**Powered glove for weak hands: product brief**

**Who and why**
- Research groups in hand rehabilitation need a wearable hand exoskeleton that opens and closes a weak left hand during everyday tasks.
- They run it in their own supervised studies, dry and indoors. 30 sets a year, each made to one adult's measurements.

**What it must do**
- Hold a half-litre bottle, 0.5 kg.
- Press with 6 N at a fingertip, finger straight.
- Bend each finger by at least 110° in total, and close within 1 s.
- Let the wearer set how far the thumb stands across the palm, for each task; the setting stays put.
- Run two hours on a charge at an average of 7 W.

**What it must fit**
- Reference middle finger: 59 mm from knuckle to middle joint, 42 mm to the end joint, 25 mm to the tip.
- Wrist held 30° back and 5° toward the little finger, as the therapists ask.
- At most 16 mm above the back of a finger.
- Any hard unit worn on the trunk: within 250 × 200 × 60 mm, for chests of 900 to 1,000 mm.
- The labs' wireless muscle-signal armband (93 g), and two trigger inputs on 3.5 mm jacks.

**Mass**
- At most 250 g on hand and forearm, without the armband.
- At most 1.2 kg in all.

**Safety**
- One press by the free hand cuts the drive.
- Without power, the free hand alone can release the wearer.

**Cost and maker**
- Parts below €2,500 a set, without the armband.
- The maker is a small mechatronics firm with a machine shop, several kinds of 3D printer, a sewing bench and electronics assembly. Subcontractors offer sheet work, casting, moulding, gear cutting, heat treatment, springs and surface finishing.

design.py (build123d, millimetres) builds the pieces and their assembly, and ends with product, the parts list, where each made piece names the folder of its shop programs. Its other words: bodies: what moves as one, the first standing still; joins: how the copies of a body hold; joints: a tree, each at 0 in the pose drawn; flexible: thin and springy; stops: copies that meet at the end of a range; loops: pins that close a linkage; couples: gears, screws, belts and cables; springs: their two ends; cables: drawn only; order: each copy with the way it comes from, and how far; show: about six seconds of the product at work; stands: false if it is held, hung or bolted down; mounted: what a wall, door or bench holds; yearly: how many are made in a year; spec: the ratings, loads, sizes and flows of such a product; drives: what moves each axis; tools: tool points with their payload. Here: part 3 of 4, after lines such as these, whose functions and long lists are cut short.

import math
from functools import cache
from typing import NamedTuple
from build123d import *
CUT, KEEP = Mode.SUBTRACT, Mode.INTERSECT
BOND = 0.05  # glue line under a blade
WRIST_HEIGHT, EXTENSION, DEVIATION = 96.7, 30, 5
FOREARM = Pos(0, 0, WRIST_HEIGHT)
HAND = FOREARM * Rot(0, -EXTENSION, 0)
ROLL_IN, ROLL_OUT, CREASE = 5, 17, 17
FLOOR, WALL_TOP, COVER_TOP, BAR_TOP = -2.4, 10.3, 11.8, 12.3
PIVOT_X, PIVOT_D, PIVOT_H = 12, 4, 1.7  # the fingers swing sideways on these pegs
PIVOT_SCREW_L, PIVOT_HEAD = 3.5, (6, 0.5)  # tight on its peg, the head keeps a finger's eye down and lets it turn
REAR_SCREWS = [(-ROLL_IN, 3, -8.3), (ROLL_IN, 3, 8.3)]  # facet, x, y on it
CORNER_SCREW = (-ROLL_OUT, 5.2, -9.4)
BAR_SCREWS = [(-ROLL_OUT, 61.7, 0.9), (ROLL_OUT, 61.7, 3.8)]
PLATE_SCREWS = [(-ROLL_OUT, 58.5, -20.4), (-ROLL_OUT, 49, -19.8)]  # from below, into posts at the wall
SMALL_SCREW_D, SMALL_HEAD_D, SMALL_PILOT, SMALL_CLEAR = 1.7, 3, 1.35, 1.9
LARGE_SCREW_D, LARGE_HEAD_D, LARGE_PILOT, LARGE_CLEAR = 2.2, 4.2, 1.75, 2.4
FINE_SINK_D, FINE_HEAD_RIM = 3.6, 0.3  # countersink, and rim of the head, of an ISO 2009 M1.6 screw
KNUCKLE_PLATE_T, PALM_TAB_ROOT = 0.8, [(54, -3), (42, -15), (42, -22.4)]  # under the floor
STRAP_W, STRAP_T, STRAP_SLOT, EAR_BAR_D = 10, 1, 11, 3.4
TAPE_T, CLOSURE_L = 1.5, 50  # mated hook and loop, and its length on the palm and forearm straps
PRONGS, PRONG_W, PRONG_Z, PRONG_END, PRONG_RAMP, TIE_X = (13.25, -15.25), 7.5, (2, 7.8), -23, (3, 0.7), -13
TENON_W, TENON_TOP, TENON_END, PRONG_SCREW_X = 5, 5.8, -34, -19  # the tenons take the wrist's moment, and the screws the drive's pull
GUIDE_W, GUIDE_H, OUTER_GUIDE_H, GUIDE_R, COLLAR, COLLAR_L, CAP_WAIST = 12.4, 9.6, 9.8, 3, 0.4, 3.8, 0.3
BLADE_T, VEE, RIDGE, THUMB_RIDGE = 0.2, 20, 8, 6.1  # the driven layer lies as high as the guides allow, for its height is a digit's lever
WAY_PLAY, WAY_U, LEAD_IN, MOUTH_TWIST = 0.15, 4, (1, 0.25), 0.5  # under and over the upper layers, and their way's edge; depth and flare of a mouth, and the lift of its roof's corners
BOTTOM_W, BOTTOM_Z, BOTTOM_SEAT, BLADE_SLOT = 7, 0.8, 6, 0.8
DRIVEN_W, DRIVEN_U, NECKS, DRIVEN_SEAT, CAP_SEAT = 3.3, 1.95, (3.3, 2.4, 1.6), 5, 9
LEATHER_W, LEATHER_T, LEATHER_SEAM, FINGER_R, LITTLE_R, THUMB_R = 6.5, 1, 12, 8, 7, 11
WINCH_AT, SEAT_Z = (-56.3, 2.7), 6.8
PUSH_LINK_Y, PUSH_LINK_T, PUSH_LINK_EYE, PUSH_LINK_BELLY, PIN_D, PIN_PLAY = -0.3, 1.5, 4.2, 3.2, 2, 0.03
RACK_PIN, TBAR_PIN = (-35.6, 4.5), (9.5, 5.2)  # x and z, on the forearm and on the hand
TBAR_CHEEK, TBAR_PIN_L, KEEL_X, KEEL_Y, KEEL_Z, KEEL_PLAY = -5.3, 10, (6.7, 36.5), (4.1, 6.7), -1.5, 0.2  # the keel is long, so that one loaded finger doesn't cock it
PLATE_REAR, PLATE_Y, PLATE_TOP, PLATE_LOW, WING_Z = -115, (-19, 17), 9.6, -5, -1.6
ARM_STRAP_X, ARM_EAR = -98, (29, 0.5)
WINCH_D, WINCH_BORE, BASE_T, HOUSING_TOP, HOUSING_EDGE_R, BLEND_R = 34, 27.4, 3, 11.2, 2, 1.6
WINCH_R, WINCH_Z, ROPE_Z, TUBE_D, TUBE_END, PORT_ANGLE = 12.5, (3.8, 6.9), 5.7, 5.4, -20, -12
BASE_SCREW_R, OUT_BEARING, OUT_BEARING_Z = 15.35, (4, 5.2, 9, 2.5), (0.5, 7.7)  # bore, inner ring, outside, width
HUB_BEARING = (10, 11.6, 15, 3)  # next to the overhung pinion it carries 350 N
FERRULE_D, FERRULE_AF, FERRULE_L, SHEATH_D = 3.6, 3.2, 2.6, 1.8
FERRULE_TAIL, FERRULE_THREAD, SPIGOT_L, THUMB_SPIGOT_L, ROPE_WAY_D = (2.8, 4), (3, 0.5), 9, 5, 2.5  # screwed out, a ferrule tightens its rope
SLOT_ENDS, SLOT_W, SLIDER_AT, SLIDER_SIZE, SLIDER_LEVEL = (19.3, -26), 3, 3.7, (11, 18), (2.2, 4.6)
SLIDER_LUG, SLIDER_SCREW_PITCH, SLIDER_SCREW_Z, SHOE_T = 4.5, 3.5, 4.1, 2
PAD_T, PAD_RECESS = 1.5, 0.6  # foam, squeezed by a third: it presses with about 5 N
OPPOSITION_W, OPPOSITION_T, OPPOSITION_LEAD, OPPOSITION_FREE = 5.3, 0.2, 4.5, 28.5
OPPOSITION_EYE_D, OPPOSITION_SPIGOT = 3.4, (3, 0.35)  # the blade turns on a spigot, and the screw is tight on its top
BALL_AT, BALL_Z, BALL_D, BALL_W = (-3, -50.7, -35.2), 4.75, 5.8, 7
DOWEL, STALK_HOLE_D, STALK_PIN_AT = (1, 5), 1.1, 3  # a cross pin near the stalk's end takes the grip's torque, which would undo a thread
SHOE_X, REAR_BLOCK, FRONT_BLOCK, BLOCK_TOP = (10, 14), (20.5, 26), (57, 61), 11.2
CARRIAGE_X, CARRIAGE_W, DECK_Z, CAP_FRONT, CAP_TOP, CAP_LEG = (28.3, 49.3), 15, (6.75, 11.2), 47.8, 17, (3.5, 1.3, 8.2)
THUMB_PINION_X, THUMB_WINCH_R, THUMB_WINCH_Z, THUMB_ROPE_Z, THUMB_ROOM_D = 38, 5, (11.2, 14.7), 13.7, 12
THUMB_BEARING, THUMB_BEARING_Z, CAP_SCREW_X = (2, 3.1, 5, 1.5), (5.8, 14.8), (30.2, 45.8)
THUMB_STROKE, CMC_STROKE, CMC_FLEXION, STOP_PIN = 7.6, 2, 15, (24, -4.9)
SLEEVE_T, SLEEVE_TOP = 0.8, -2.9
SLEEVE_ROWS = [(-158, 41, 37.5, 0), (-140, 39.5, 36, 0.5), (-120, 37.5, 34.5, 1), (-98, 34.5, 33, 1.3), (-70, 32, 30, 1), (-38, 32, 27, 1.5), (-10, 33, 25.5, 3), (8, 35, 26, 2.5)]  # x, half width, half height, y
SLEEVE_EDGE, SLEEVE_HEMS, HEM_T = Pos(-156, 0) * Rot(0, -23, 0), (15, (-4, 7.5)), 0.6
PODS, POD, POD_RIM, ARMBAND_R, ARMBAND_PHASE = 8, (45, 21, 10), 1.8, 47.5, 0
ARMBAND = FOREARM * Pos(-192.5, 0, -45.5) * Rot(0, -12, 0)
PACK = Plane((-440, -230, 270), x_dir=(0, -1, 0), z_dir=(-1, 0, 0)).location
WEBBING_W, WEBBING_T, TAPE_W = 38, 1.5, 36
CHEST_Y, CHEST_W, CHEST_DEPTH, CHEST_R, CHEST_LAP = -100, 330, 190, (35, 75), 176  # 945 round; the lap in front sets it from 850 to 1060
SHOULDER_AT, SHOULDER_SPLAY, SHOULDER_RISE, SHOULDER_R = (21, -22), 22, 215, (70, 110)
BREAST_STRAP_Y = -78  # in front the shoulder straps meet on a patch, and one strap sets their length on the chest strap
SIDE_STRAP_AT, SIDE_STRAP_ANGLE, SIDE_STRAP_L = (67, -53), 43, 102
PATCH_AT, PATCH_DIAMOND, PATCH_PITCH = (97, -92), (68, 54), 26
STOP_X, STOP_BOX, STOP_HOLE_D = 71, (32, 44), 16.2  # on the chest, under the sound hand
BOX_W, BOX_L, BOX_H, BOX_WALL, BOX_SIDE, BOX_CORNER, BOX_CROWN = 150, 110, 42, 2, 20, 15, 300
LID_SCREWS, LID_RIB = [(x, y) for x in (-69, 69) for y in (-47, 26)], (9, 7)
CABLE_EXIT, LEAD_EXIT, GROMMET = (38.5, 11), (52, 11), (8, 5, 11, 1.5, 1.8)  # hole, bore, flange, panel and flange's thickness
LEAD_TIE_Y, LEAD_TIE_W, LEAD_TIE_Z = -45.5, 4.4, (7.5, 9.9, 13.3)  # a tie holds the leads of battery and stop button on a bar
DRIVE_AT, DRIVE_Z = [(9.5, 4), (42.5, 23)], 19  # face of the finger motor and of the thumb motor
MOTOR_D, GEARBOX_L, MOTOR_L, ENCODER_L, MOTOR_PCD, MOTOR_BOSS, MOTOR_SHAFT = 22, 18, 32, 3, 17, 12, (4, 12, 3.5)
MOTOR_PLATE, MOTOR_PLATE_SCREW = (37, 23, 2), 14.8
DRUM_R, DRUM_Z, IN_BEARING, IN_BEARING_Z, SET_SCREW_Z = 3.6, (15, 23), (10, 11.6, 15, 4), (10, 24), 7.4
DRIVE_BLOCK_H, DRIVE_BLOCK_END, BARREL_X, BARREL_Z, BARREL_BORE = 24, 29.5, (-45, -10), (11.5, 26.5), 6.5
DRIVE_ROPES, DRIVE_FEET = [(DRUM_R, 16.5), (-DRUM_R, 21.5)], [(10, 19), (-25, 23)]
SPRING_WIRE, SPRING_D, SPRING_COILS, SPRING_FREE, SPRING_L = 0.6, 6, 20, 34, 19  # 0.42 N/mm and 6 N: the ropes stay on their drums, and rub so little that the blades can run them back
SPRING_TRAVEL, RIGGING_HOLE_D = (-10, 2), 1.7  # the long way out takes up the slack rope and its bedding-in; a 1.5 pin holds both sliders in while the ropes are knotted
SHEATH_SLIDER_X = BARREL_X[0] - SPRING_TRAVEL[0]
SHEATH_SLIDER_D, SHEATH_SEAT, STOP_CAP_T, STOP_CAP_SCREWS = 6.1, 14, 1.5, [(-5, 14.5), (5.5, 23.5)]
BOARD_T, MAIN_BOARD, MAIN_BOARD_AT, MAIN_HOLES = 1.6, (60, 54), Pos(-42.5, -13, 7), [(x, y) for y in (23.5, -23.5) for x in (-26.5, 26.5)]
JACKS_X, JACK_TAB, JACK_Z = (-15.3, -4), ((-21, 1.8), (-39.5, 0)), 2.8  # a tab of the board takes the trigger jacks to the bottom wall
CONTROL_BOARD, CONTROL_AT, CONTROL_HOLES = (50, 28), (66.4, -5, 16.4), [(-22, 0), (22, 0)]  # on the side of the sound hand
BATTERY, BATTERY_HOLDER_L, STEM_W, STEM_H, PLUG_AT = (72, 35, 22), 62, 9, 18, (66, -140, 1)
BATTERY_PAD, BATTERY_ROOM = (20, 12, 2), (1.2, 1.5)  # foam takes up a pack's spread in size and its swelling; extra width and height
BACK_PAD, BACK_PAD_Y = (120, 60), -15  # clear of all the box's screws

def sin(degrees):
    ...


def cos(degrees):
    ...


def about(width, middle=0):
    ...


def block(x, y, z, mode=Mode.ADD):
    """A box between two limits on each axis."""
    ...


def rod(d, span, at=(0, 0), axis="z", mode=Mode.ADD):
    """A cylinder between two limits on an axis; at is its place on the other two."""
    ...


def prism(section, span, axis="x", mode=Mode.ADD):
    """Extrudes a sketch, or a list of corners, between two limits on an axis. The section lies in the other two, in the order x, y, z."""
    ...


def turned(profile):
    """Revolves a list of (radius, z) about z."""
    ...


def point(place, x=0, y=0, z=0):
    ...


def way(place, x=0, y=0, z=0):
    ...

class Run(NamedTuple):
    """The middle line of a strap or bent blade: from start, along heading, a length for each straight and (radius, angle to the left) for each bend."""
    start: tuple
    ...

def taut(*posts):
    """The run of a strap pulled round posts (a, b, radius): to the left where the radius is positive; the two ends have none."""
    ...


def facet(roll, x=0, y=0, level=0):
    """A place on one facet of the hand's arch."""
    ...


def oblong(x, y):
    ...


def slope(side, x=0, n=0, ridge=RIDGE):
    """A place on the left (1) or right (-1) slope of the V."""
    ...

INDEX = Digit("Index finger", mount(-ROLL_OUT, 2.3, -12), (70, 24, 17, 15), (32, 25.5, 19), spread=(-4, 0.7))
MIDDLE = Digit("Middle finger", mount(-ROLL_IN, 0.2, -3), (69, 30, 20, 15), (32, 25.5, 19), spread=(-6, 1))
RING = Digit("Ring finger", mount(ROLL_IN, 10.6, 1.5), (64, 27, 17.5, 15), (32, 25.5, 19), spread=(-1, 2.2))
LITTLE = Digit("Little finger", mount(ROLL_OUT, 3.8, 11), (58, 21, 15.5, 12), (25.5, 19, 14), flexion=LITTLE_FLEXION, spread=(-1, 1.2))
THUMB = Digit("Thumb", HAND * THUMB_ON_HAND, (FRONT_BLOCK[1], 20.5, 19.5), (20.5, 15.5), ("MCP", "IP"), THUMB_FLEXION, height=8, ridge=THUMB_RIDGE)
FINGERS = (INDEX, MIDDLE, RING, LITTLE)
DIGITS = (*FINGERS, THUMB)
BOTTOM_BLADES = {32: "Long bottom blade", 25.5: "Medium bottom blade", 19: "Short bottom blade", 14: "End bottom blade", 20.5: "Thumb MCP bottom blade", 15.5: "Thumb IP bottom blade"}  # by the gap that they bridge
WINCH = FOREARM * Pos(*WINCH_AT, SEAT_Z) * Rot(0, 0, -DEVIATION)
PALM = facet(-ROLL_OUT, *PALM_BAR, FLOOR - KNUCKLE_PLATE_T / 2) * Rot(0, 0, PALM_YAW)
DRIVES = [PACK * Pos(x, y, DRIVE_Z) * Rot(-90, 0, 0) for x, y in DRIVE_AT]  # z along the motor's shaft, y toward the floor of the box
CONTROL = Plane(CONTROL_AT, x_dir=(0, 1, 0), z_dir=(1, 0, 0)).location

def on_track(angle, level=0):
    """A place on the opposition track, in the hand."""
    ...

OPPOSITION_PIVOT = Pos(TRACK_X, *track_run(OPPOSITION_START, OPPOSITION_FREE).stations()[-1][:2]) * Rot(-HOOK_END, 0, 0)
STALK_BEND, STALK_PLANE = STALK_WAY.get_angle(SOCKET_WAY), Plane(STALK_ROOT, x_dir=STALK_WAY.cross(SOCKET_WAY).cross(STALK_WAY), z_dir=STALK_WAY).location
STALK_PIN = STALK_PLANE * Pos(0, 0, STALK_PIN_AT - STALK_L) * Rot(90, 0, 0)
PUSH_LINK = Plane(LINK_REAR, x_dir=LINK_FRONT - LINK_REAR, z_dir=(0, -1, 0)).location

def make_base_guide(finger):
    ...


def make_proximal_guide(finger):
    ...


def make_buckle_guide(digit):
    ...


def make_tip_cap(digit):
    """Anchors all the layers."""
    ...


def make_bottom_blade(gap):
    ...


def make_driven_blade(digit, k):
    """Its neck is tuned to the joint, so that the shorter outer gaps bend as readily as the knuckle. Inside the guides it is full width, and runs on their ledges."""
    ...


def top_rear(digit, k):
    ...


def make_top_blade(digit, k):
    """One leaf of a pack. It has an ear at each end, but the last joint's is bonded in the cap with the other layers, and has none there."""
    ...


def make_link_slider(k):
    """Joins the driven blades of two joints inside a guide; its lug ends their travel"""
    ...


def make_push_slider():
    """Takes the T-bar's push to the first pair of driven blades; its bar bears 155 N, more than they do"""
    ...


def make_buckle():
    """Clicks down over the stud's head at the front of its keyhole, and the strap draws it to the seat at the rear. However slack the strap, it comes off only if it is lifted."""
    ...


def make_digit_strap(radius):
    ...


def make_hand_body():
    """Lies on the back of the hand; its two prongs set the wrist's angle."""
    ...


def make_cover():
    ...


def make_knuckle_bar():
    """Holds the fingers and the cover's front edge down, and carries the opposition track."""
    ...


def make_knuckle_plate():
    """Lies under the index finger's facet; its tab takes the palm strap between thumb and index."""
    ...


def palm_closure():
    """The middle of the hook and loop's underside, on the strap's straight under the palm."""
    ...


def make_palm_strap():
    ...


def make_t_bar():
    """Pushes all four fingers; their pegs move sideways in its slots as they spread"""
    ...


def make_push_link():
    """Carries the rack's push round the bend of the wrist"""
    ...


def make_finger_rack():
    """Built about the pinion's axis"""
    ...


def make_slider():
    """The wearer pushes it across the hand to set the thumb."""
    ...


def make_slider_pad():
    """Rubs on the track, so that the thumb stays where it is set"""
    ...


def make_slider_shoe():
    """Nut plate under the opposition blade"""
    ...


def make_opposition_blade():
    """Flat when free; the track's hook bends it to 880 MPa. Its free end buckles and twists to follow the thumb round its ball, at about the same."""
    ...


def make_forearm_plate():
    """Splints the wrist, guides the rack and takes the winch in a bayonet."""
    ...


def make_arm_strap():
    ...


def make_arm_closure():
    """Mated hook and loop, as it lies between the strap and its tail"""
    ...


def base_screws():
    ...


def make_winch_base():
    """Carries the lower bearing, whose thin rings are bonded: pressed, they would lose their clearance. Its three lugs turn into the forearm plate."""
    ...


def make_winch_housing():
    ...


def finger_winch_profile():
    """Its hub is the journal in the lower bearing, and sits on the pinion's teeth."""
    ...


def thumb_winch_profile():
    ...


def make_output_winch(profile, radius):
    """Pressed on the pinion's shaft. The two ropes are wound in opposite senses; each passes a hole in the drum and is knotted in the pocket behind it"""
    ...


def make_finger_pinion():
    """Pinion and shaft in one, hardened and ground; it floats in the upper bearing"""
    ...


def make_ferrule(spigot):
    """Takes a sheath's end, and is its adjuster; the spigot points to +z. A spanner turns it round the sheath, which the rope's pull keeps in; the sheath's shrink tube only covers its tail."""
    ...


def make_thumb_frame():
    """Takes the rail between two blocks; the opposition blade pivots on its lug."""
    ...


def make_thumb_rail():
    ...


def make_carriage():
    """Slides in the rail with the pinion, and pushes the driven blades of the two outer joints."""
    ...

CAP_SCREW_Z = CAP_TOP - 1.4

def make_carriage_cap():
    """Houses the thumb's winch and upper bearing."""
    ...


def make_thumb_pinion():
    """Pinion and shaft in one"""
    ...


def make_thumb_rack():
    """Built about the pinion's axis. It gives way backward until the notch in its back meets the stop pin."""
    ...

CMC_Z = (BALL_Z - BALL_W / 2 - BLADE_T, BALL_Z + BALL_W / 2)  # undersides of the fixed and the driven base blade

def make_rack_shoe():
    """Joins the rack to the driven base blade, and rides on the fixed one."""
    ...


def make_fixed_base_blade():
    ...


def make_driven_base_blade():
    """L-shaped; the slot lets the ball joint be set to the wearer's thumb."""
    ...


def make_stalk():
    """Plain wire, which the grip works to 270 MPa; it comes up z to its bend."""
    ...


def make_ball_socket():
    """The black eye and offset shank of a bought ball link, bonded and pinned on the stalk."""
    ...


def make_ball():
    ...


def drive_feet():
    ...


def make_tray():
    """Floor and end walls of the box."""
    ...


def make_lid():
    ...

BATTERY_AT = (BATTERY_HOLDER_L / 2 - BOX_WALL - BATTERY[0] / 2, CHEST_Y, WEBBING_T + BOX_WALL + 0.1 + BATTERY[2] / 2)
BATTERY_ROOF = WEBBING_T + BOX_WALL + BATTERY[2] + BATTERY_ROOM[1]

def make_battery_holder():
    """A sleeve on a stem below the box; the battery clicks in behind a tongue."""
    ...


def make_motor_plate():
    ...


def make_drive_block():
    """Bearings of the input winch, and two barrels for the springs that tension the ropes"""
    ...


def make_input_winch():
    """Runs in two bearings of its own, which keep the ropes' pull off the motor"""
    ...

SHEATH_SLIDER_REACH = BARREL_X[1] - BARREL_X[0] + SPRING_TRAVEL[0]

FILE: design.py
SHEATH_SLIDER_L, SHEATH_SLIDER_NOSE = SHEATH_SLIDER_REACH - SPRING_L, SHEATH_SLIDER_REACH - SPRING_TRAVEL[1]
SHEATH_SLIDER_PROFILE = [(0.6, SHEATH_SLIDER_NOSE), (1.7, SHEATH_SLIDER_NOSE), (2, SHEATH_SLIDER_NOSE - 0.3), (2, SHEATH_SLIDER_L), (SHEATH_SLIDER_D / 2, SHEATH_SLIDER_L), (SHEATH_SLIDER_D / 2, 0),
                         (SHEATH_D / 2 + BOND, 0), (SHEATH_D / 2 + BOND, SHEATH_SEAT), (0.6, SHEATH_SEAT)]


@cache
def make_sheath_slider():
    """The spring pushes it, and the sheath that is bonded in it, outward; its nose guides the spring and ends the travel"""
    with BuildPart() as slider:
        turned(SHEATH_SLIDER_PROFILE)
    return slider.part


@cache
def make_spring():
    with BuildPart() as spring:
        rod(SPRING_D, (0, SPRING_L))
        rod(SPRING_D - 2 * SPRING_WIRE, (0, SPRING_L), mode=CUT)
    return spring.part


@cache
def make_stop_cap():
    """Keeps the sliders in their barrels; the sheaths slide through it"""
    with BuildPart() as cap:
        with BuildSketch():
            with Locations((0, sum(BARREL_Z) / 2)):
                RectangleRounded(17, BARREL_Z[1] - BARREL_Z[0], 2)
            with Locations(DRIVE_ROPES):
                Circle(1.5, mode=CUT)
            with Locations(STOP_CAP_SCREWS):
                Circle(1.2, mode=CUT)
        extrude(amount=-STOP_CAP_T)
    return cap.part


def make_board(size, holes, tab=(), jacks=()):
    with BuildPart() as board:
        with BuildSketch() as outline:
            Rectangle(*size)
            if tab:
                Polygon(*oblong(*tab), align=None)
            fillet(outline.vertices(), 2)
            with Locations(holes):
                Circle(1.2, mode=CUT)
            for x in jacks:
                with Locations([(x, tab[1][0] + y) for y in (3.5, 10.5)]):
                    Circle(0.85, mode=CUT)  # for the jack's pegs
        extrude(amount=BOARD_T)
    return board.part


CHEST_FRONT = -CHEST_DEPTH - WEBBING_T / 2  # the middle of the strap's inner end
CHEST_FACE = CHEST_FRONT - 1.5 * WEBBING_T - TAPE_T  # the outside of its outer end


def chest_strap_run():
    """From its inner end in front, round the left side, the back and the right side; the outer end laps it on hook and loop."""
    (back, front), half, lap = CHEST_R, CHEST_W / 2, CHEST_LAP / 2
    behind, outer = -back - WEBBING_T / 2, CHEST_FACE + WEBBING_T / 2
    return taut((lap, CHEST_FRONT, 0), (front - half, CHEST_FRONT + front, -front), (back - half, behind, -back), (half - back, behind, -back), (half - front, outer + front, -front), (-lap, outer, 0))


def make_chest_strap():
    with BuildPart() as strap:
        prism(chest_strap_run().section(-WEBBING_T / 2, WEBBING_T / 2), about(WEBBING_W), "y")
    return strap.part


def shoulder_strap_run():
    """From under a side strap, over the shoulder and down to the breastbone."""
    (back, front), start, end = SHOULDER_R, -2.5 * WEBBING_T, CHEST_FACE - TAPE_T - WEBBING_T / 2
    return Run((0, start), 0, (SHOULDER_RISE - back, (back, -90), start - end - back - front, (front, -90), SHOULDER_RISE - front))


def make_shoulder_strap():
    with BuildPart() as strap:
        prism(shoulder_strap_run().section(-WEBBING_T / 2, WEBBING_T / 2), about(WEBBING_W))
    return strap.part


def make_tape(length, width, thickness=TAPE_T):
    """A flat length of webbing, of foam, or of mated hook and loop."""
    with BuildPart() as tape:
        with BuildSketch():
            RectangleRounded(length, width, 2)
        extrude(amount=thickness)
    return tape.part


def make_patch():
    """Two overlapping diamonds; it covers the seam where straps meet."""
    length, height = PATCH_DIAMOND
    with BuildPart() as patch:
        with BuildSketch() as outline:
            with GridLocations(PATCH_PITCH, 0, 2, 1):
                Polygon((-length / 2, 0), (0, -height / 2), (length / 2, 0), (0, height / 2), align=None)
            fillet(outline.vertices(), 2)
        extrude(amount=LEATHER_T)
    return patch.part


def make_stop_box():
    """Holds the stop button upright on the chest; the panel's face lies on z = 0, and the lead comes in from below"""
    width, height = STOP_BOX
    with BuildPart() as box:
        with BuildSketch():
            RectangleRounded(width, width, 5)
        extrude(amount=-height)
        fillet(box.edges().group_by(Axis.Z)[-1], 1.5)
        with BuildSketch(Plane.XY.offset(-BOX_WALL)):
            RectangleRounded(width - 2 * BOX_WALL, width - 2 * BOX_WALL, 5 - BOX_WALL)
        extrude(amount=-height, mode=CUT)
        rod(STOP_HOLE_D, (-BOX_WALL, 0), mode=CUT)
    return box.part


# ---------------------------------------------------------------- Bought parts

STOP_THREAD, STOP_COLLAR, STOP_HEAD, STOP_RISE, STOP_TRAVEL = (16, 9.5), (20, 5), (30, 14), 27, 4  # a 16 mm stop button: diameters and lengths
STOP_DEEP, STOP_TABS = 28, [(4.4, y) for y in about(13.3)]


def make_stop_body():
    with BuildPart() as body:
        rod(STOP_COLLAR[0], (0, STOP_COLLAR[1]))
        fillet(body.edges().group_by(Axis.Z)[-1], 1.2)
        rod(STOP_THREAD[0], (-STOP_THREAD[1], 0))
        rod(13.4, (0, STOP_COLLAR[1]), mode=CUT)
    return body.part


def make_stop_head():
    with BuildPart() as head:
        rod(STOP_HEAD[0], (STOP_RISE - STOP_HEAD[1], STOP_RISE))
        fillet(head.edges().group_by(Axis.Z)[-1], STOP_HEAD[1] / 2)
        fillet(head.edges().group_by(Axis.Z)[0], 1.5)
        rod(13.1, (STOP_TRAVEL + 0.2, STOP_RISE - 2))
    return head.part


def make_stop_nut():
    with BuildPart() as nut:
        rod(STOP_COLLAR[0], (-BOX_WALL - 4, -BOX_WALL))
        with PolarLocations(STOP_COLLAR[0] / 2, 12):
            rod(2, (-BOX_WALL - 4, 0), mode=CUT)
        rod(STOP_THREAD[0], (-BOX_WALL - 4, 0), mode=CUT)
    return nut.part


def make_stop_contacts():
    with BuildPart() as contacts:
        block(about(STOP_COLLAR[0]), about(STOP_COLLAR[0]), (-STOP_THREAD[1] - 6, -STOP_THREAD[1]))
        fillet(contacts.edges().filter_by(Axis.Z), 2)
        block(about(17.3), about(17.8), (-STOP_DEEP, -STOP_THREAD[1] - 6))
        with Locations(STOP_TABS):
            block(about(2.8), about(0.5), (-STOP_DEEP - 6, -STOP_DEEP))
    return contacts.part


@cache
def make_screw(d, length, head_d, head_h, recess="cross", rim=0):
    """The head bears on z = 0; one of no height is countersunk, with its top there."""
    with BuildPart() as screw:
        if head_h:
            rod(head_d, (0, head_h))
            fillet(screw.edges().group_by(Axis.Z)[-1], min(head_h * 0.4, 0.25 if recess == "hex" else 0.9))
            rod(d, (-length, 0))
        else:
            turned([(0, 0), *[(head_d / 2, z) for z in sorted({0, -rim}, reverse=True)], (d / 2, (d - head_d) / 2 - rim), (d / 2, -length), (0, -length)])
        depth = head_h * 0.6 or d * 0.3
        with BuildSketch(Plane.XY.offset(head_h)):
            if recess == "hex":
                RegularPolygon(0.4 * d, 6, major_radius=False)
            else:
                for angle in (0, 90) if recess == "cross" else (0,):
                    Rectangle(head_d * (0.55 if recess == "cross" else 1.1), d * 0.22, rotation=angle)
        extrude(amount=-depth, mode=CUT)
    return screw.part


@cache
def make_tapping_screw(d, length, head_d, head_h):
    with BuildPart() as screw:
        turned([(0, head_h), (head_d / 3, head_h), (head_d / 2, head_h / 2), (head_d / 2, 0), (d / 2, 0), (d / 2, 0.8 * d - length), (d / 10, -length), (0, -length)])
        with BuildSketch(Plane.XY.offset(head_h)):
            for angle in (0, 90):
                Rectangle(head_d / 2, d / 5, rotation=angle)
        extrude(amount=-head_h / 2, mode=CUT)
    return screw.part


@cache
def make_round(d, length, bore=0):
    """A pin, threaded rod, insert or bearing ring, from z = 0 by its length."""
    with BuildPart() as piece:
        rod(d, (0, length))
        if bore:
            rod(bore, (0, length), mode=CUT)
    return piece.part


def inner_ring(bearing):
    return make_round(bearing[1], bearing[3], bearing[0])


def outer_ring(bearing):
    return make_round(bearing[2], bearing[3], bearing[1] + 0.2)


@cache
def make_nut():
    with BuildPart() as nut:
        with BuildSketch():
            RegularPolygon(2, 6, major_radius=False)
            Circle(1, mode=CUT)
        extrude(amount=1.6)
    return nut.part


def make_cable_tie(width, low, high):
    """Drawn tight round a bundle, with its tail cut off."""
    y, z = about(width + 0.04), (low - 0.02, high + 0.02)
    with BuildPart() as tie:
        with BuildSketch() as loop:
            Polygon(*oblong((y[0] - 1, y[1] + 1), (z[0] - 1, z[1] + 1)), align=None)
            fillet(loop.vertices(), 1)
            Polygon(*oblong(y, z), align=None, mode=CUT)
        prism(loop.sketch, about(2.5))
        with Locations((0, y[1] + 2.6, z[1] - 0.8)):
            Box(4.2, 4.2, 3.4)
        fillet(tie.edges().group_by(Axis.Y)[-1], 0.6)
    return tie.part


def forearm(grow):
    with BuildPart() as limb:
        for x, half_w, half_h, y in SLEEVE_ROWS:
            with BuildSketch(Plane.YZ.offset(x)):
                with Locations((y, SLEEVE_TOP - half_h)):
                    Ellipse(half_w + grow, half_h + grow)
        loft()
    return limb.part


def make_sleeve():
    """Compression sleeve, as it sits on the forearm, with a hem at each end."""
    rear_hem, (cuff, end) = SLEEVE_HEMS
    with BuildPart() as sleeve:
        add(forearm(HEM_T))
        with BuildPart(mode=KEEP):
            block((cuff, end), about(120), (-90, 10))
            with Locations(SLEEVE_EDGE):
                block((0, rear_hem), about(120), (-120, 20))
        add(forearm(0))
        add(forearm(-SLEEVE_T), mode=CUT)
        block((end, 20), about(120), (-90, 10), CUT)
        with Locations(SLEEVE_EDGE):
            block((-60, 0), about(120), (-120, 20), CUT)
    return sleeve.part


def make_armband():
    """Eight sensor pods in a stretching zigzag frame, round x."""
    length, width, height = POD
    half, side, step = length / 2 + POD_RIM, width / 2 + POD_RIM, 360 / PODS
    spread = ARMBAND_R * sin(step / 2) - side * cos(step / 2) + 0.8
    with BuildPart() as pod:
        for grow, low, high, mode in ((POD_RIM, height, 1, Mode.ADD), (0.5, 2.5, 0, CUT), (-0.3, 3, 0, Mode.ADD)):  # frame, groove, pod
            with BuildSketch(Plane.XY.offset(ARMBAND_R - low)):
                RectangleRounded(length + 2 * grow, width + 2 * grow, 1.3 + grow)
            extrude(amount=low - high, mode=mode)
        for x in (-13, 0, 13):
            block(about(9, x), about(11), (ARMBAND_R - height - 0.8, ARMBAND_R - height))  # electrodes
    with BuildPart() as band:
        for k in range(PODS):
            with Locations(Rot(ARMBAND_PHASE + k * step, 0, 0)):
                add(pod.part)
            for end in (1, -1):
                link = taut((end * (half - 1.6), spread + 0.4, 0), (end * 10, 0, end * 1.6), (end * (half - 1.6), -spread - 0.4, 0))
                with BuildPart(mode=Mode.PRIVATE) as bow:
                    prism(link.section(-0.8, 0.8), (ARMBAND_R - 7.5, ARMBAND_R + 0.3), "z")
                add(Rot(ARMBAND_PHASE + (k + 0.5) * step, 0, 0) * bow.part)
    return band.part


@cache
def make_gearmotor():
    """The gearbox's face lies on z = 0; the motor and its encoder run to -z."""
    end = -GEARBOX_L - MOTOR_L
    with BuildPart() as motor:
        turned([(0, 2), (MOTOR_BOSS / 2, 2), (MOTOR_BOSS / 2, 0), (MOTOR_D / 2, 0), (MOTOR_D / 2, -GEARBOX_L), (MOTOR_D / 2 - 0.5, -GEARBOX_L - 0.5), (MOTOR_D / 2, -GEARBOX_L - 1), (MOTOR_D / 2, end),
                (MOTOR_D / 2 - 1, end), (MOTOR_D / 2 - 1, end - ENCODER_L), (0, end - ENCODER_L)])
        block(about(14), (-MOTOR_D / 2 - 2, 0), (end - ENCODER_L, end + 2))  # six-way socket
        with PolarLocations(MOTOR_PCD / 2, 4, 45):
            rod(2.5, (-4, 0), mode=CUT)
        rod(MOTOR_SHAFT[0] + 0.1, (-4, 2), mode=CUT)
    return motor.part


@cache
def make_motor_shaft():
    d, length, flat = MOTOR_SHAFT
    with BuildPart() as shaft:
        rod(d, (-4, length))
        chamfer(shaft.edges().group_by(Axis.Z)[-1], 0.4)
        block(about(d), (-d, d / 2 - flat), (4, length), CUT)
    return shaft.part


def make_battery():
    with BuildPart() as battery:
        Box(*BATTERY)
        fillet(battery.edges().filter_by(Axis.X), 4)
    return battery.part


def make_plug():
    """A mated pair of XT60 plugs."""
    with BuildPart() as plug:
        prism([(-8, 0), (6, 0), (8, 2), (8, 6.2), (6, 8.2), (-8, 8.2)], about(24), "y")
        block(about(18), about(0.6, 4), (7.6, 9), CUT)
    return plug.part


@cache
def make_grommet():
    """The panel's outer face lies on z = 0."""
    hole, bore, flange, panel, lip = GROMMET
    with BuildPart() as grommet:
        for span in ((0, lip), (-panel - lip, -panel)):
            rod(flange, span)
        fillet(grommet.edges(), 0.4 * lip)
        rod(hole, (-panel, 0))
        rod(bore, (-panel - lip, lip), mode=CUT)
        fillet(grommet.edges().filter_by(GeomType.CIRCLE).filter_by(lambda edge: abs(edge.radius - bore / 2) < 0.01), 0.2 * lip)
    return grommet.part


# ---------------------------------------------------------------- Assembly

LONG_FINGERS, SIDES, FLIP, ALONG_X = FINGERS[:3], (1, -1), Rot(180, 0, 0), Rot(0, 90, 0)
GAPS = [(digit, k) for digit in DIGITS for k in range(len(digit.gaps))]
SLIDER = HAND * on_track(SLIDER_AT)
BARRELS = [drive * Pos(SHEATH_SLIDER_X, *at) * ALONG_X for drive in DRIVES for at in DRIVE_ROPES]
FERRULES = [WINCH * Pos(TUBE_END, y, ROPE_Z) * ALONG_X for y in about(2 * WINCH_R)] + [THUMB.at(CARRIAGE_X[0], y, THUMB_ROPE_Z) * ALONG_X for y in about(2 * THUMB_WINCH_R)]
GROMMETS = [PACK * Pos(-BOX_W / 2, *CABLE_EXIT) * ALONG_X, PACK * Pos(LEAD_EXIT[0], -BOX_L / 2, LEAD_EXIT[1]) * Rot(-90, 0, 0)]
THUMB_PINION, MAIN, PLUG = THUMB.at(THUMB_PINION_X), PACK * MAIN_BOARD_AT, PACK * Pos(PLUG_AT) * Rot(0, 0, -40)
PRONG_SCREWS, PORT = [FOREARM * Pos(PRONG_SCREW_X, y, WING_Z) * FLIP for y in PRONGS], WINCH * Rot(0, 0, PORT_ANGLE) * Pos(WINCH_D / 2, 0, ROPE_Z) * ALONG_X
SHOULDERS = [PACK * Pos(side * SHOULDER_AT[0], SHOULDER_AT[1]) * Rot(0, 0, -side * SHOULDER_SPLAY) for side in SIDES]
STOP = PACK * Pos(STOP_X, CHEST_Y + STOP_BOX[1] / 2, CHEST_FACE - TAPE_T - STOP_BOX[0] / 2) * Rot(-90, 0, 0)
TAPES = [PACK * Pos(0, CHEST_Y), *[PACK * Pos(x, CHEST_Y, CHEST_FACE - TAPE_T) for x in (0, STOP_X)]]
BREAST = PACK * Pos(0, 0, CHEST_FACE - TAPE_T - WEBBING_T)
SIDE_STRAPS = [PACK * Pos(side * SIDE_STRAP_AT[0], SIDE_STRAP_AT[1], -2 * WEBBING_T) * Rot(0, 0, -side * SIDE_STRAP_ANGLE) for side in SIDES] + [BREAST * Pos(0, BREAST_STRAP_Y) * Rot(0, 0, 90)]
PATCHES = [PACK * Pos(side * PATCH_AT[0], PATCH_AT[1]) for side in SIDES] + [BREAST * Pos(0, SHOULDER_AT[1], -LEATHER_T)]

def bottom_blades(gap):
    return [digit.at(digit.end(k) + gap / 2, 0, BOTTOM_Z + BOND) for digit, k in GAPS if digit.gaps[k] == gap]


def pair(digit, x, n, u=0, thickness=BLADE_T):
    """The places of a left and a right blade in the V."""
    return [digit.place * slope(side, x, n + thickness / 2, digit.ridge) * Rot(90 - 90 * side, 0, 0) * Pos(0, u) for side in SIDES]


def driven_blades(digit, k):
    return [at * make_driven_blade(digit, k) for at in pair(digit, digit.driven(k)[0], 0, DRIVEN_U)]


def top_places(digit, k, x, u=0):
    """Leaf on leaf, up to the roof, against which the driven blades press them."""
    count, thickness = digit.leaves(k)
    return [at for leaf in range(count) for at in pair(digit, x, BLADE_T + WAY_PLAY + leaf * thickness, u, thickness)]


def top_blades(digits, k):
    blade = make_top_blade(digits[0], k)
    return [at * blade for digit in digits for at in top_places(digit, k, top_rear(digit, k))]


def strap_place(digit):
    return digit.at(digit.start(len(digit.gaps) - 1) + digit.guides[-2] / 2, 0, digit.height - GUIDE_H)


if __name__ == "__main__":
    small_screw = make_screw(SMALL_SCREW_D, 8, SMALL_HEAD_D, 0, "slot")
    fine_screw = make_screw(1.6, 6, SMALL_HEAD_D, 0, "slot", FINE_HEAD_RIM)
    short_tapping = make_tapping_screw(2.2, 6.5, 4.2, 1.8)
    assembly = Compound(children=[
        FOREARM * make_forearm_plate(),  # Forearm plate-1
        HAND * make_hand_body(),  # Hand body-1
        HAND * make_cover(),  # Cover-1
        HAND * make_knuckle_bar(),  # Knuckle bar-1
        HAND * facet(-ROLL_OUT, 0, 0, FLOOR) * make_knuckle_plate(),  # Knuckle plate-1
        *[HAND * facet(*at, level) * Rot(0, 0, 60) * small_screw for spots, level in ((REAR_SCREWS, COVER_TOP), (BAR_SCREWS, BAR_TOP)) for at in spots],  # Cover screw
        HAND * facet(*CORNER_SCREW, COVER_TOP) * make_screw(LARGE_SCREW_D, 6, LARGE_HEAD_D, 0),  # Corner screw-1
        *[at * make_screw(LARGE_SCREW_D, 8, LARGE_HEAD_D, 0) for at in PRONG_SCREWS],  # Wrist screw
        *[HAND * at * make_screw(SMALL_SCREW_D, 5, 4.5, 0.5) for at in [facet(*at, FLOOR - KNUCKLE_PLATE_T) * FLIP for at in PLATE_SCREWS] + [OPPOSITION_PIVOT * Pos(0, 0, OPPOSITION_SPIGOT[1])]],  # Wafer screw
        *[finger.at(0, 0, PIVOT_H) * make_screw(SMALL_SCREW_D, PIVOT_SCREW_L, *PIVOT_HEAD) for finger in FINGERS],  # Pivot screw
        *[FOREARM * Pos(TIE_X, y) * Rot(0, 0, 0 if y > 0 else 180) * make_cable_tie(PRONG_W, WING_Z, PRONG_Z[1]) for y in PRONGS],  # Cable tie
        HAND * PALM * make_palm_strap(),  # Palm strap-1
        FOREARM * Pos(ARM_STRAP_X, 0) * make_arm_strap(),  # Forearm strap-1
        HAND * PALM * palm_closure() * make_tape(CLOSURE_L, STRAP_W),  # Palm closure-1
        FOREARM * Pos(ARM_STRAP_X, 0) * make_arm_closure(),  # Forearm closure-1
        FOREARM * make_sleeve(),  # Sleeve-1
        ARMBAND * make_armband(),  # Armband-1

        FOREARM * Pos(*WINCH_AT) * make_finger_rack(),  # Finger rack-1
        PUSH_LINK * make_push_link(),  # Push link-1
        FOREARM * Pos(RACK_PIN[0], PUSH_LINK_Y + PUSH_LINK_T / 2, RACK_PIN[1]) * Rot(90, 0, 0) * make_round(PIN_D, 4),  # Rack pin-1
        HAND * make_t_bar(),  # T-bar-1
        HAND * Pos(TBAR_PIN[0], TBAR_CHEEK, TBAR_PIN[1]) * Rot(-90, 0, 0) * make_round(PIN_D, TBAR_PIN_L),  # T-bar pin-1
        WINCH * make_winch_base(),  # Winch base-1
        WINCH * make_winch_housing(),  # Winch housing-1
        *[WINCH * Pos(at) * FLIP * fine_screw for at in base_screws()],  # Winch screw
        WINCH * Pos(0, 0, OUT_BEARING_Z[0]) * outer_ring(HUB_BEARING),  # Hub bearing outer ring-1
        WINCH * Pos(0, 0, OUT_BEARING_Z[0]) * inner_ring(HUB_BEARING),  # Hub bearing inner ring-1
        WINCH * Pos(0, 0, OUT_BEARING_Z[1]) * outer_ring(OUT_BEARING),  # Winch bearing outer ring-1
        WINCH * Pos(0, 0, OUT_BEARING_Z[1]) * inner_ring(OUT_BEARING),  # Winch bearing inner ring-1
        WINCH * Rot(0, 0, DEVIATION - 90) * make_finger_pinion(),  # Finger pinion-1
        WINCH * make_output_winch(finger_winch_profile(), WINCH_R),  # Finger winch-1
        PORT * make_screw(2, 3, 3.8, 1.3, "slot"),  # Port screw-1
        *[at * make_ferrule(SPIGOT_L) for at in FERRULES[:2]],  # Ferrule
        *[at * make_ferrule(THUMB_SPIGOT_L) for at in FERRULES[2:]],  # Thumb ferrule

        INDEX.place * make_base_guide(INDEX),  # Index finger base guide-1
        MIDDLE.place * make_base_guide(MIDDLE),  # Middle finger base guide-1
        RING.place * make_base_guide(RING),  # Ring finger base guide-1
        LITTLE.place * make_base_guide(LITTLE),  # Little finger base guide-1
        INDEX.at(INDEX.start(1)) * make_proximal_guide(INDEX),  # Index finger proximal guide-1
        MIDDLE.at(MIDDLE.start(1)) * make_proximal_guide(MIDDLE),  # Middle finger proximal guide-1
        RING.at(RING.start(1)) * make_proximal_guide(RING),  # Ring finger proximal guide-1
        LITTLE.at(LITTLE.start(1)) * make_proximal_guide(LITTLE),  # Little finger proximal guide-1
        INDEX.at(INDEX.start(2)) * make_buckle_guide(INDEX),  # Index finger buckle guide-1
        MIDDLE.at(MIDDLE.start(2)) * make_buckle_guide(MIDDLE),  # Middle finger buckle guide-1
        RING.at(RING.start(2)) * make_buckle_guide(RING),  # Ring finger buckle guide-1
        LITTLE.at(LITTLE.start(2)) * make_buckle_guide(LITTLE),  # Little finger buckle guide-1
        THUMB.at(THUMB.start(1)) * make_buckle_guide(THUMB),  # Thumb buckle guide-1
        *[finger.at(finger.start(3)) * make_tip_cap(INDEX) for finger in LONG_FINGERS],  # Finger cap
        LITTLE.at(LITTLE.start(3)) * make_tip_cap(LITTLE),  # Little finger cap-1
        THUMB.at(THUMB.start(2)) * make_tip_cap(THUMB),  # Thumb cap-1
        *[at * make_bottom_blade(32) for at in bottom_blades(32)],  # Long bottom blade
        *[at * make_bottom_blade(25.5) for at in bottom_blades(25.5)],  # Medium bottom blade
        *[at * make_bottom_blade(19) for at in bottom_blades(19)],  # Short bottom blade
        *[at * make_bottom_blade(14) for at in bottom_blades(14)],  # End bottom blade
        *[at * make_bottom_blade(20.5) for at in bottom_blades(20.5)],  # Thumb MCP bottom blade
        *[at * make_bottom_blade(15.5) for at in bottom_blades(15.5)],  # Thumb IP bottom blade
        *driven_blades(INDEX, 0),  # Index finger MCP driven blade
        *driven_blades(INDEX, 1),  # Index finger PIP driven blade
        *driven_blades(INDEX, 2),  # Index finger DIP driven blade
        *driven_blades(MIDDLE, 0),  # Middle finger MCP driven blade
        *driven_blades(MIDDLE, 1),  # Middle finger PIP driven blade
        *driven_blades(MIDDLE, 2),  # Middle finger DIP driven blade
        *driven_blades(RING, 0),  # Ring finger MCP driven blade
        *driven_blades(RING, 1),  # Ring finger PIP driven blade
        *driven_blades(RING, 2),  # Ring finger DIP driven blade
        *driven_blades(LITTLE, 0),  # Little finger MCP driven blade
        *driven_blades(LITTLE, 1),  # Little finger PIP driven blade
        *driven_blades(LITTLE, 2),  # Little finger DIP driven blade
        *driven_blades(THUMB, 0),  # Thumb MCP driven blade
        *driven_blades(THUMB, 1),  # Thumb IP driven blade
        *top_blades(LONG_FINGERS, 0),  # MCP top blade
        *top_blades(LONG_FINGERS, 1),  # PIP top blade
        *top_blades(LONG_FINGERS, 2),  # DIP top blade
        *top_blades([LITTLE], 0),  # Little finger MCP top blade
        *top_blades([LITTLE], 1),  # Little finger PIP top blade
        *top_blades([LITTLE], 2),  # Little finger DIP top blade
        *top_blades([THUMB], 0),  # Thumb MCP top blade
        *top_blades([THUMB], 1),  # Thumb IP top blade
        *[finger.place * make_push_slider() for finger in FINGERS],  # Push slider
        *[finger.at(finger.start(1)) * make_link_slider(0) for finger in FINGERS],  # Proximal link slider
        *[digit.at(digit.start(len(digit.gaps) - 1), 0, digit.ridge - RIDGE) * make_link_slider(1) for digit in DIGITS],  # Distal link slider
        *[strap_place(digit) * make_buckle() for digit in DIGITS],  # Buckle
        *[strap_place(finger) * make_digit_strap(FINGER_R) for finger in LONG_FINGERS],  # Finger strap
        strap_place(LITTLE) * make_digit_strap(LITTLE_R),  # Little finger strap-1
        strap_place(THUMB) * make_digit_strap(THUMB_R),  # Thumb strap-1

        HAND * make_opposition_blade(),  # Opposition blade-1
        SLIDER * make_slider(),  # Slider-1
        SLIDER * Pos(0, 0, SLIDER_LEVEL[0] + PAD_RECESS) * make_slider_pad(),  # Slider friction pad-1
        SLIDER * Pos(0, 0, -OPPOSITION_T / 2 - 0.1) * make_slider_shoe(),  # Slider shoe-1
        *[SLIDER * Pos(0, y, SLIDER_SCREW_Z) * Rot(0, 0, 30) * fine_screw for y in about(SLIDER_SCREW_PITCH)],  # Slider screw
        HAND * STALK_PLANE * make_stalk(),  # Thumb stalk-1
        THUMB.place * make_ball_socket(),  # Ball link-1
        HAND * STALK_PIN * Pos(0, 0, -DOWEL[1] / 2) * make_round(*DOWEL),  # Stalk pin-1
        THUMB.at(0, 0, BALL_Z) * make_ball(),  # Ball-1
        THUMB.at(0, 0, CMC_Z[0]) * FLIP * make_screw(2, 10, 4, 1.6),  # Ball screw-1
        THUMB.at(0, 0, CMC_Z[1] + BLADE_T) * make_nut(),  # Ball nut-1
        THUMB.at(0, 0, CMC_Z[0]) * make_fixed_base_blade(),  # CMC fixed blade-1
        THUMB.at(0, 0, CMC_Z[1]) * make_driven_base_blade(),  # CMC driven blade-1
        THUMB.place * make_rack_shoe(),  # Rack shoe-1
        THUMB.place * make_thumb_frame(),  # Thumb frame-1
        THUMB.place * make_thumb_rail(),  # Thumb rail-1
        THUMB_PINION * make_thumb_rack(),  # Thumb rack-1
        THUMB.at(*STOP_PIN, BLOCK_TOP - DOWEL[1]) * make_round(*DOWEL),  # Stop pin-1
        THUMB.place * make_carriage(),  # Carriage-1
        THUMB.place * make_carriage_cap(),  # Carriage cap-1
        *[THUMB.at(x, 0, CAP_SCREW_Z) * make_screw(SMALL_SCREW_D, 8, 2.8, 1.1) for x in CAP_SCREW_X],  # Carriage screw
        *[THUMB_PINION * Pos(0, 0, z) * outer_ring(THUMB_BEARING) for z in THUMB_BEARING_Z],  # Thumb bearing outer ring
        *[THUMB_PINION * Pos(0, 0, z) * inner_ring(THUMB_BEARING) for z in THUMB_BEARING_Z],  # Thumb bearing inner ring
        THUMB_PINION * Rot(0, 0, -90) * make_thumb_pinion(),  # Thumb pinion-1
        THUMB_PINION * make_output_winch(thumb_winch_profile(), THUMB_WINCH_R),  # Thumb winch-1

        PACK * make_tray(),  # Tray-1
        PACK * make_lid(),  # Lid-1
        *[PACK * Pos(*at, BOX_SIDE) * FLIP * make_round(4, -4, 3) for at in LID_SCREWS],  # Lid insert
        *[PACK * Pos(*at, BOX_SIDE - 3) * FLIP * make_screw(3, 8, 5.5, 3, "hex") for at in LID_SCREWS],  # Lid screw
        *[at * FLIP * make_grommet() for at in GROMMETS],  # Grommet
        PACK * Pos(LEAD_EXIT[0], LEAD_TIE_Y) * Rot(0, 0, 90) * make_cable_tie(LEAD_TIE_W, *LEAD_TIE_Z[::2]),  # Lead tie-1
        *[at * make_drive_block() for at in DRIVES],  # Drive block
        *[PACK * Pos(*at, DRIVE_Z - DRIVE_BLOCK_H / 2 - 3) * FLIP * make_tapping_screw(2.9, 9.5, 5.5, 2.4) for at in drive_feet()],  # Drive block screw
        *[at * make_gearmotor() for at in DRIVES],  # Gearmotor
        *[at * make_motor_shaft() for at in DRIVES],  # Motor shaft
        *[at * make_motor_plate() for at in DRIVES],  # Motor plate
        *[at * Rot(0, 0, 45 + 90 * k) * Pos(MOTOR_PCD / 2, 0, MOTOR_PLATE[2]) * make_screw(2.5, 5, 4.5, 2.5, "hex") for at in DRIVES for k in range(4)],  # Motor screw
        *[at * Pos(x, 0) * FLIP * short_tapping for at in DRIVES for x in about(2 * MOTOR_PLATE_SCREW)],  # Motor plate screw
        *[at * make_input_winch() for at in DRIVES],  # Input winch
        *[at * Pos(0, MOTOR_SHAFT[0] / 2 - MOTOR_SHAFT[2] - 3, SET_SCREW_Z) * Rot(90, 0, 0) * make_round(3, -3) for at in DRIVES],  # Set screw
        *[at * Pos(0, 0, z) * outer_ring(IN_BEARING) for at in DRIVES for z in IN_BEARING_Z],  # Input bearing outer ring
        *[at * Pos(0, 0, z) * inner_ring(IN_BEARING) for at in DRIVES for z in IN_BEARING_Z],  # Input bearing inner ring
        *[at * make_sheath_slider() for at in BARRELS],  # Sheath slider
        *[at * Pos(0, 0, SHEATH_SLIDER_L) * make_spring() for at in BARRELS],  # Tension spring
        *[at * Plane.YZ.offset(BARREL_X[0]).location * make_stop_cap() for at in DRIVES],  # Stop cap
        *[at * Pos(BARREL_X[0] - STOP_CAP_T, *spot) * Rot(0, -90, 0) * short_tapping for at in DRIVES for spot in STOP_CAP_SCREWS],  # Stop cap screw
        MAIN * make_board(MAIN_BOARD, MAIN_HOLES, JACK_TAB, JACKS_X),  # Main board-1
        *[MAIN * Pos(*at, BOARD_T) * short_tapping for at in MAIN_HOLES],  # Main board screw
        PACK * CONTROL * make_board(CONTROL_BOARD, CONTROL_HOLES),  # Control board-1
        *[PACK * CONTROL * Pos(*at, BOX_W / 2 - CONTROL_AT[0]) * make_screw(2, 12, 4, 1.6) for at in CONTROL_HOLES],  # Control board screw
        *[PACK * CONTROL * Pos(at) * FLIP * make_nut() for at in CONTROL_HOLES],  # Control board nut
        PACK * make_battery_holder(),  # Battery holder-1
        PACK * Pos(BATTERY_AT) * make_battery(),  # Battery-1
        PACK * Pos(0, CHEST_Y, BATTERY_ROOF - BATTERY_PAD[2]) * make_tape(*BATTERY_PAD),  # Battery pad-1
        PLUG * make_plug(),  # Battery plug-1
        PACK * Pos(0, CHEST_Y) * make_chest_strap(),  # Chest strap-1
        PACK * Pos(0, CHEST_Y, CHEST_FACE + WEBBING_T) * make_tape(CHEST_LAP - 16, TAPE_W),  # Chest closure-1
        *[at * make_shoulder_strap() for at in SHOULDERS],  # Shoulder strap
        *[at * make_tape(SIDE_STRAP_L, WEBBING_W, WEBBING_T) for at in SIDE_STRAPS],  # Side strap
        *[at * make_patch() for at in PATCHES],  # Patch
        PACK * Pos(0, BACK_PAD_Y, -TAPE_T) * make_tape(*BACK_PAD),  # Back pad-1
        *[at * make_tape(TAPE_W, TAPE_W) for at in TAPES],  # Hook and loop
        STOP * make_stop_box(),  # Stop box-1
        STOP * make_stop_body(),  # Stop button body-1
        STOP * make_stop_head(),  # Stop button head-1
        STOP * make_stop_nut(),  # Stop button nut-1
        STOP * make_stop_contacts(),  # Stop button contacts-1
    ])


# ---------------------------------------------------------------- Product

def made(name, material, finish, **more):
    return {name: {"folder": name.lower().replace(" ", "_").replace("-", "_"), "material": material, "finish": finish, **more}}


def sintered(*names):
    return {name: made(name, "PA12", "#26262a plastic")[name] for name in names}


def printed(*names):
    return {name: made(name, "ABS", "#343538 plastic")[name] for name in names}


def blades(*names):
    """The strip is the extra-hard temper, 2050 MPa, which yields at about 1850"""
    return {name: made(name, "stainless spring steel 301", "stainless steel", flexible=True)[name] for name in names}


def thread(d, pitch, start, end, male=True):
    return {"male": male, "d": d, "pitch": pitch, "from": list(start), "to": list(end)}


def ferrule_threads(face, radius, z, spigot):
    return [thread(*FERRULE_THREAD, (face, y, z), (face + spigot + 1, y, z), False) for y in about(2 * radius)]


def screw(name, d, pitch, length, head=0):
    return {"bought": name, "material": "stainless steel", "finish": "stainless steel", "grams": 0.1, "threads": [thread(d, pitch, (0, 0, -head), (0, 0, -length))]}


def bearing(name, bought, grams=()):
    return {f"{name} {ring} ring": {"bought": bought, "finish": "steel", **({"material": "steel", "grams": grams[k]} if grams else {})} for k, ring in enumerate(("outer", "inner"))}


def copies(name, *numbers):
    return [f"{name}-{n}" for n in numbers]


def rings(name, *numbers):
    return copies(f"{name} outer ring", *numbers) + copies(f"{name} inner ring", *numbers)


def put(names, place=None, toward=None, travel=30, **more):
    """A step of the assembly; toward is the side that it comes from, in the axes of place."""
    return {"put": [names] if isinstance(names, str) else names, **({"from": way(place, *toward), "travel": travel} if place else {}), **more}


def group(name, *steps):
    return {"group": name, "steps": list(steps)}

def joint(name, kind, on, moves, place, axis, span=None, **more):
    return {"name": name, "type": kind, "on": on, "moves": moves, "at": point(place), "axis": way(place, *axis), **({"range": span} if span else {}), **more}


def spring(copy, rear, start, front, end):
    return {"copy": copy, "from": [rear, point(start)], "to": [front, point(end)]}


X, Y, Z, BACK, ASIDE, DOWN = (1, 0, 0), (0, 1, 0), (0, 0, 1), (-1, 0, 0), (0, -1, 0), (0, 0, -1)
BLUE, WEBBING, LEATHER = "#00a6dc anodised aluminium", "#222226 fabric", "#8a4526 leather"
GEARMOTOR = "planetary gear motor 22 mm, ironless rotor, 26:1, 12 V, 245 rpm, 0.33 N m, 1.4 A, with encoder"  # an iron-core motor of this size gives only a third
BALL_LINK = "offset ball link for a 2.5 mm rod and 1 mm cross pin, black anodised aluminium, 5.8 mm ball with shoulders"
STOP_BUTTON = "emergency stop button 16 mm, 30 mm head, twist release, 1 NC"
FINE_SCREW = screw("slotted countersunk screw ISO 2009 M1.6x6", 1.6, 0.35, 6, 1)  # set with thread lock, as are the motor screws, set screws and ball nut; the ferrules' is the weak grade that stays adjustable


def guide_copy(digit, k):
    if k == len(digit.gaps):
        return f"Finger cap-{LONG_FINGERS.index(digit) + 1}" if digit in LONG_FINGERS else f"{digit.name} cap-1"
    return ("Thumb frame-1", "Thumb buckle guide-1")[k] if digit is THUMB else f"{digit.name} {('base', 'proximal', 'buckle')[k]} guide-1"


def bottom_copy(digit, k):
    return f"{BOTTOM_BLADES[digit.gaps[k]]}-{[(d, j) for d, j in GAPS if d.gaps[j] == digit.gaps[k]].index((digit, k)) + 1}"


def driven_copies(digit, k):
    return copies(f"{digit.name} {digit.joints[k]} driven blade", 1, 2)


def top_copies(digit, k):
    count = 2 * digit.leaves(k)[0]
    name, before = (digit.joints[k], count * LONG_FINGERS.index(digit)) if digit in LONG_FINGERS else (f"{digit.name} {digit.joints[k]}", 0)
    return copies(f"{name} top blade", *range(before + 1, before + count + 1))


def slider_copy(digit, k):
    """What pushes the driven blades over gap k."""
    if digit is THUMB and not k:
        return "Carriage-1"
    return f"{('Push', 'Proximal link', 'Distal link')[k + 3 - len(digit.gaps)]} slider-{DIGITS.index(digit) + 1}"


def strap_copy(digit):
    return f"Finger strap-{LONG_FINGERS.index(digit) + 1}" if digit in LONG_FINGERS else f"{digit.name} strap-1"


def tag(digit):
    return digit.name.split()[0].lower()


def guide_body_name(digit, k):
    return f"{tag(digit)} {(('frame', 'proximal', 'tip') if digit is THUMB else ('base', 'proximal', 'middle', 'tip'))[k]}"


def slider_body_name(digit, k):
    return "carriage" if digit is THUMB and not k else f"{tag(digit)} {digit.joints[k]} slider"


bodies = {
    "frame": ["Forearm plate-1"],
    "finger rack": ["Finger rack-1", "Rack pin-1"],
    "push link": ["Push link-1"],
    "T-bar": ["T-bar-1", "T-bar pin-1"],
    "finger winch": ["Finger pinion-1", "Finger winch-1", "Hub bearing inner ring-1", "Winch bearing inner ring-1"],
    "slider": ["Slider-1", "Slider friction pad-1", "Slider shoe-1", "Opposition blade-1", *copies("Slider screw", 1, 2)],
    "thumb root": ["Ball-1", "Ball screw-1", "Ball nut-1"],
    "thumb frame": ["Thumb frame-1", "Thumb rail-1", "Stop pin-1", "CMC fixed blade-1", "Wafer screw-3"],
    "thumb rack": ["Thumb rack-1", "Rack shoe-1", "CMC driven blade-1"],
    "carriage": ["Carriage-1", "Carriage cap-1", *copies("Carriage screw", 1, 2), *copies("Thumb bearing outer ring", 1, 2), *copies("Thumb ferrule", 1, 2)],
    "thumb winch": ["Thumb pinion-1", "Thumb winch-1", *copies("Thumb bearing inner ring", 1, 2)],
    **{f"{name} motor": [f"Motor shaft-{n}", f"Input winch-{n}", f"Set screw-{n}", *copies("Input bearing inner ring", 2 * n - 1, 2 * n)] for n, name in ((1, "finger"), (2, "thumb"))},
    **{f"sheath {n}": [f"Sheath slider-{n}"] for n in range(1, 5)},
    "stop button": ["Stop button head-1"],
}
joins = [
    ["Rack pin-1", "Finger rack-1", "glue"], ["T-bar pin-1", "T-bar-1", "glue"], ["Finger winch-1", "Finger pinion-1", "press"], ["Thumb winch-1", "Thumb pinion-1", "press"],
    ["Winch base-1", "Forearm plate-1", "snap"],  # three bayonet lugs carry the load; the tongue only keeps them from turning back
    ["Stop pin-1", "Thumb frame-1", "glue"], ["Thumb stalk-1", "Hand body-1", "glue"], ["Thumb rail-1", "Thumb frame-1", "glue"], ["CMC fixed blade-1", "Thumb frame-1", "glue"],
    ["Rack shoe-1", "Thumb rack-1", "glue"], ["CMC driven blade-1", "Rack shoe-1", "glue"], ["Slider friction pad-1", "Slider-1", "glue"], ["Opposition blade-1", "Slider shoe-1", "glue"],
    *[[tie, other, "tie"] for tie in copies("Cable tie", 1, 2) for other in ("Hand body-1", "Forearm plate-1")],
    ["Palm strap-1", "Knuckle plate-1", "tie"], ["Palm strap-1", "Hand body-1", "tie"], ["Palm closure-1", "Palm strap-1", "sew"],  # a sewn loop on the tab, and one that hook and loop shuts on the ear
    ["Forearm strap-1", "Forearm plate-1", "glue"], ["Forearm closure-1", "Forearm strap-1", "sew"], ["Forearm strap-1", "Sleeve-1", "tie"],  # the strap is drawn tight round the arm in its sleeve
    ["Ball link-1", "Thumb stalk-1", "glue"], ["Stalk pin-1", "Ball link-1", "press"], ["Stalk pin-1", "Thumb stalk-1", "glue"], ["Hub bearing outer ring-1", "Winch base-1", "glue"], ["Hub bearing inner ring-1", "Finger winch-1", "glue"],
    ["Winch bearing outer ring-1", "Winch housing-1", "press"], ["Thumb bearing outer ring-2", "Carriage cap-1", "press"],
    ["Thumb bearing outer ring-1", "Carriage-1", "glue"], *[[f"Input bearing outer ring-{n}", seat, "glue"] for n, seat in enumerate(copies("Drive block", 1, 1, 2, 2), 1)],  # sintered seats vary too much for a press fit
    # The inner rings of the input bearings are pressed on; those on the pinions' ground journals are push fits
    *[[f"{name} bearing inner ring-{n}", shaft, "press"] for name, shafts in (("Winch", ["Finger pinion-1"]), ("Thumb", ["Thumb pinion-1"] * 2), ("Input", copies("Input winch", 1, 1, 2, 2))) for n, shaft in enumerate(shafts, 1)],
    *[[insert, "Lid-1", "press"] for insert in copies("Lid insert", 1, 2, 3, 4)],  # knurled, and melted in
    *[[grommet, "Tray-1", "snap"] for grommet in copies("Grommet", 1, 2)],
    ["Lead tie-1", "Tray-1", "tie"], ["Battery-1", "Battery holder-1", "snap"], ["Battery pad-1", "Battery holder-1", "glue"], ["Back pad-1", "Tray-1", "glue"], ["Hook and loop-1", "Battery holder-1", "glue"], ["Hook and loop-3", "Stop box-1", "glue"],
    *[[f"Side strap-{n}", other, "sew"] for n in (1, 2) for other in ("Chest strap-1", "Back pad-1", f"Shoulder strap-{n}")], ["Hook and loop-2", "Side strap-3", "sew"],
    *[[strap, "Patch-3", "sew"] for strap in ("Shoulder strap-1", "Shoulder strap-2", "Side strap-3")],
    *[[piece, "Chest strap-1", "sew"] for piece in copies("Patch", 1, 2) + copies("Hook and loop", 1, 2, 3) + ["Chest closure-1"]],
]
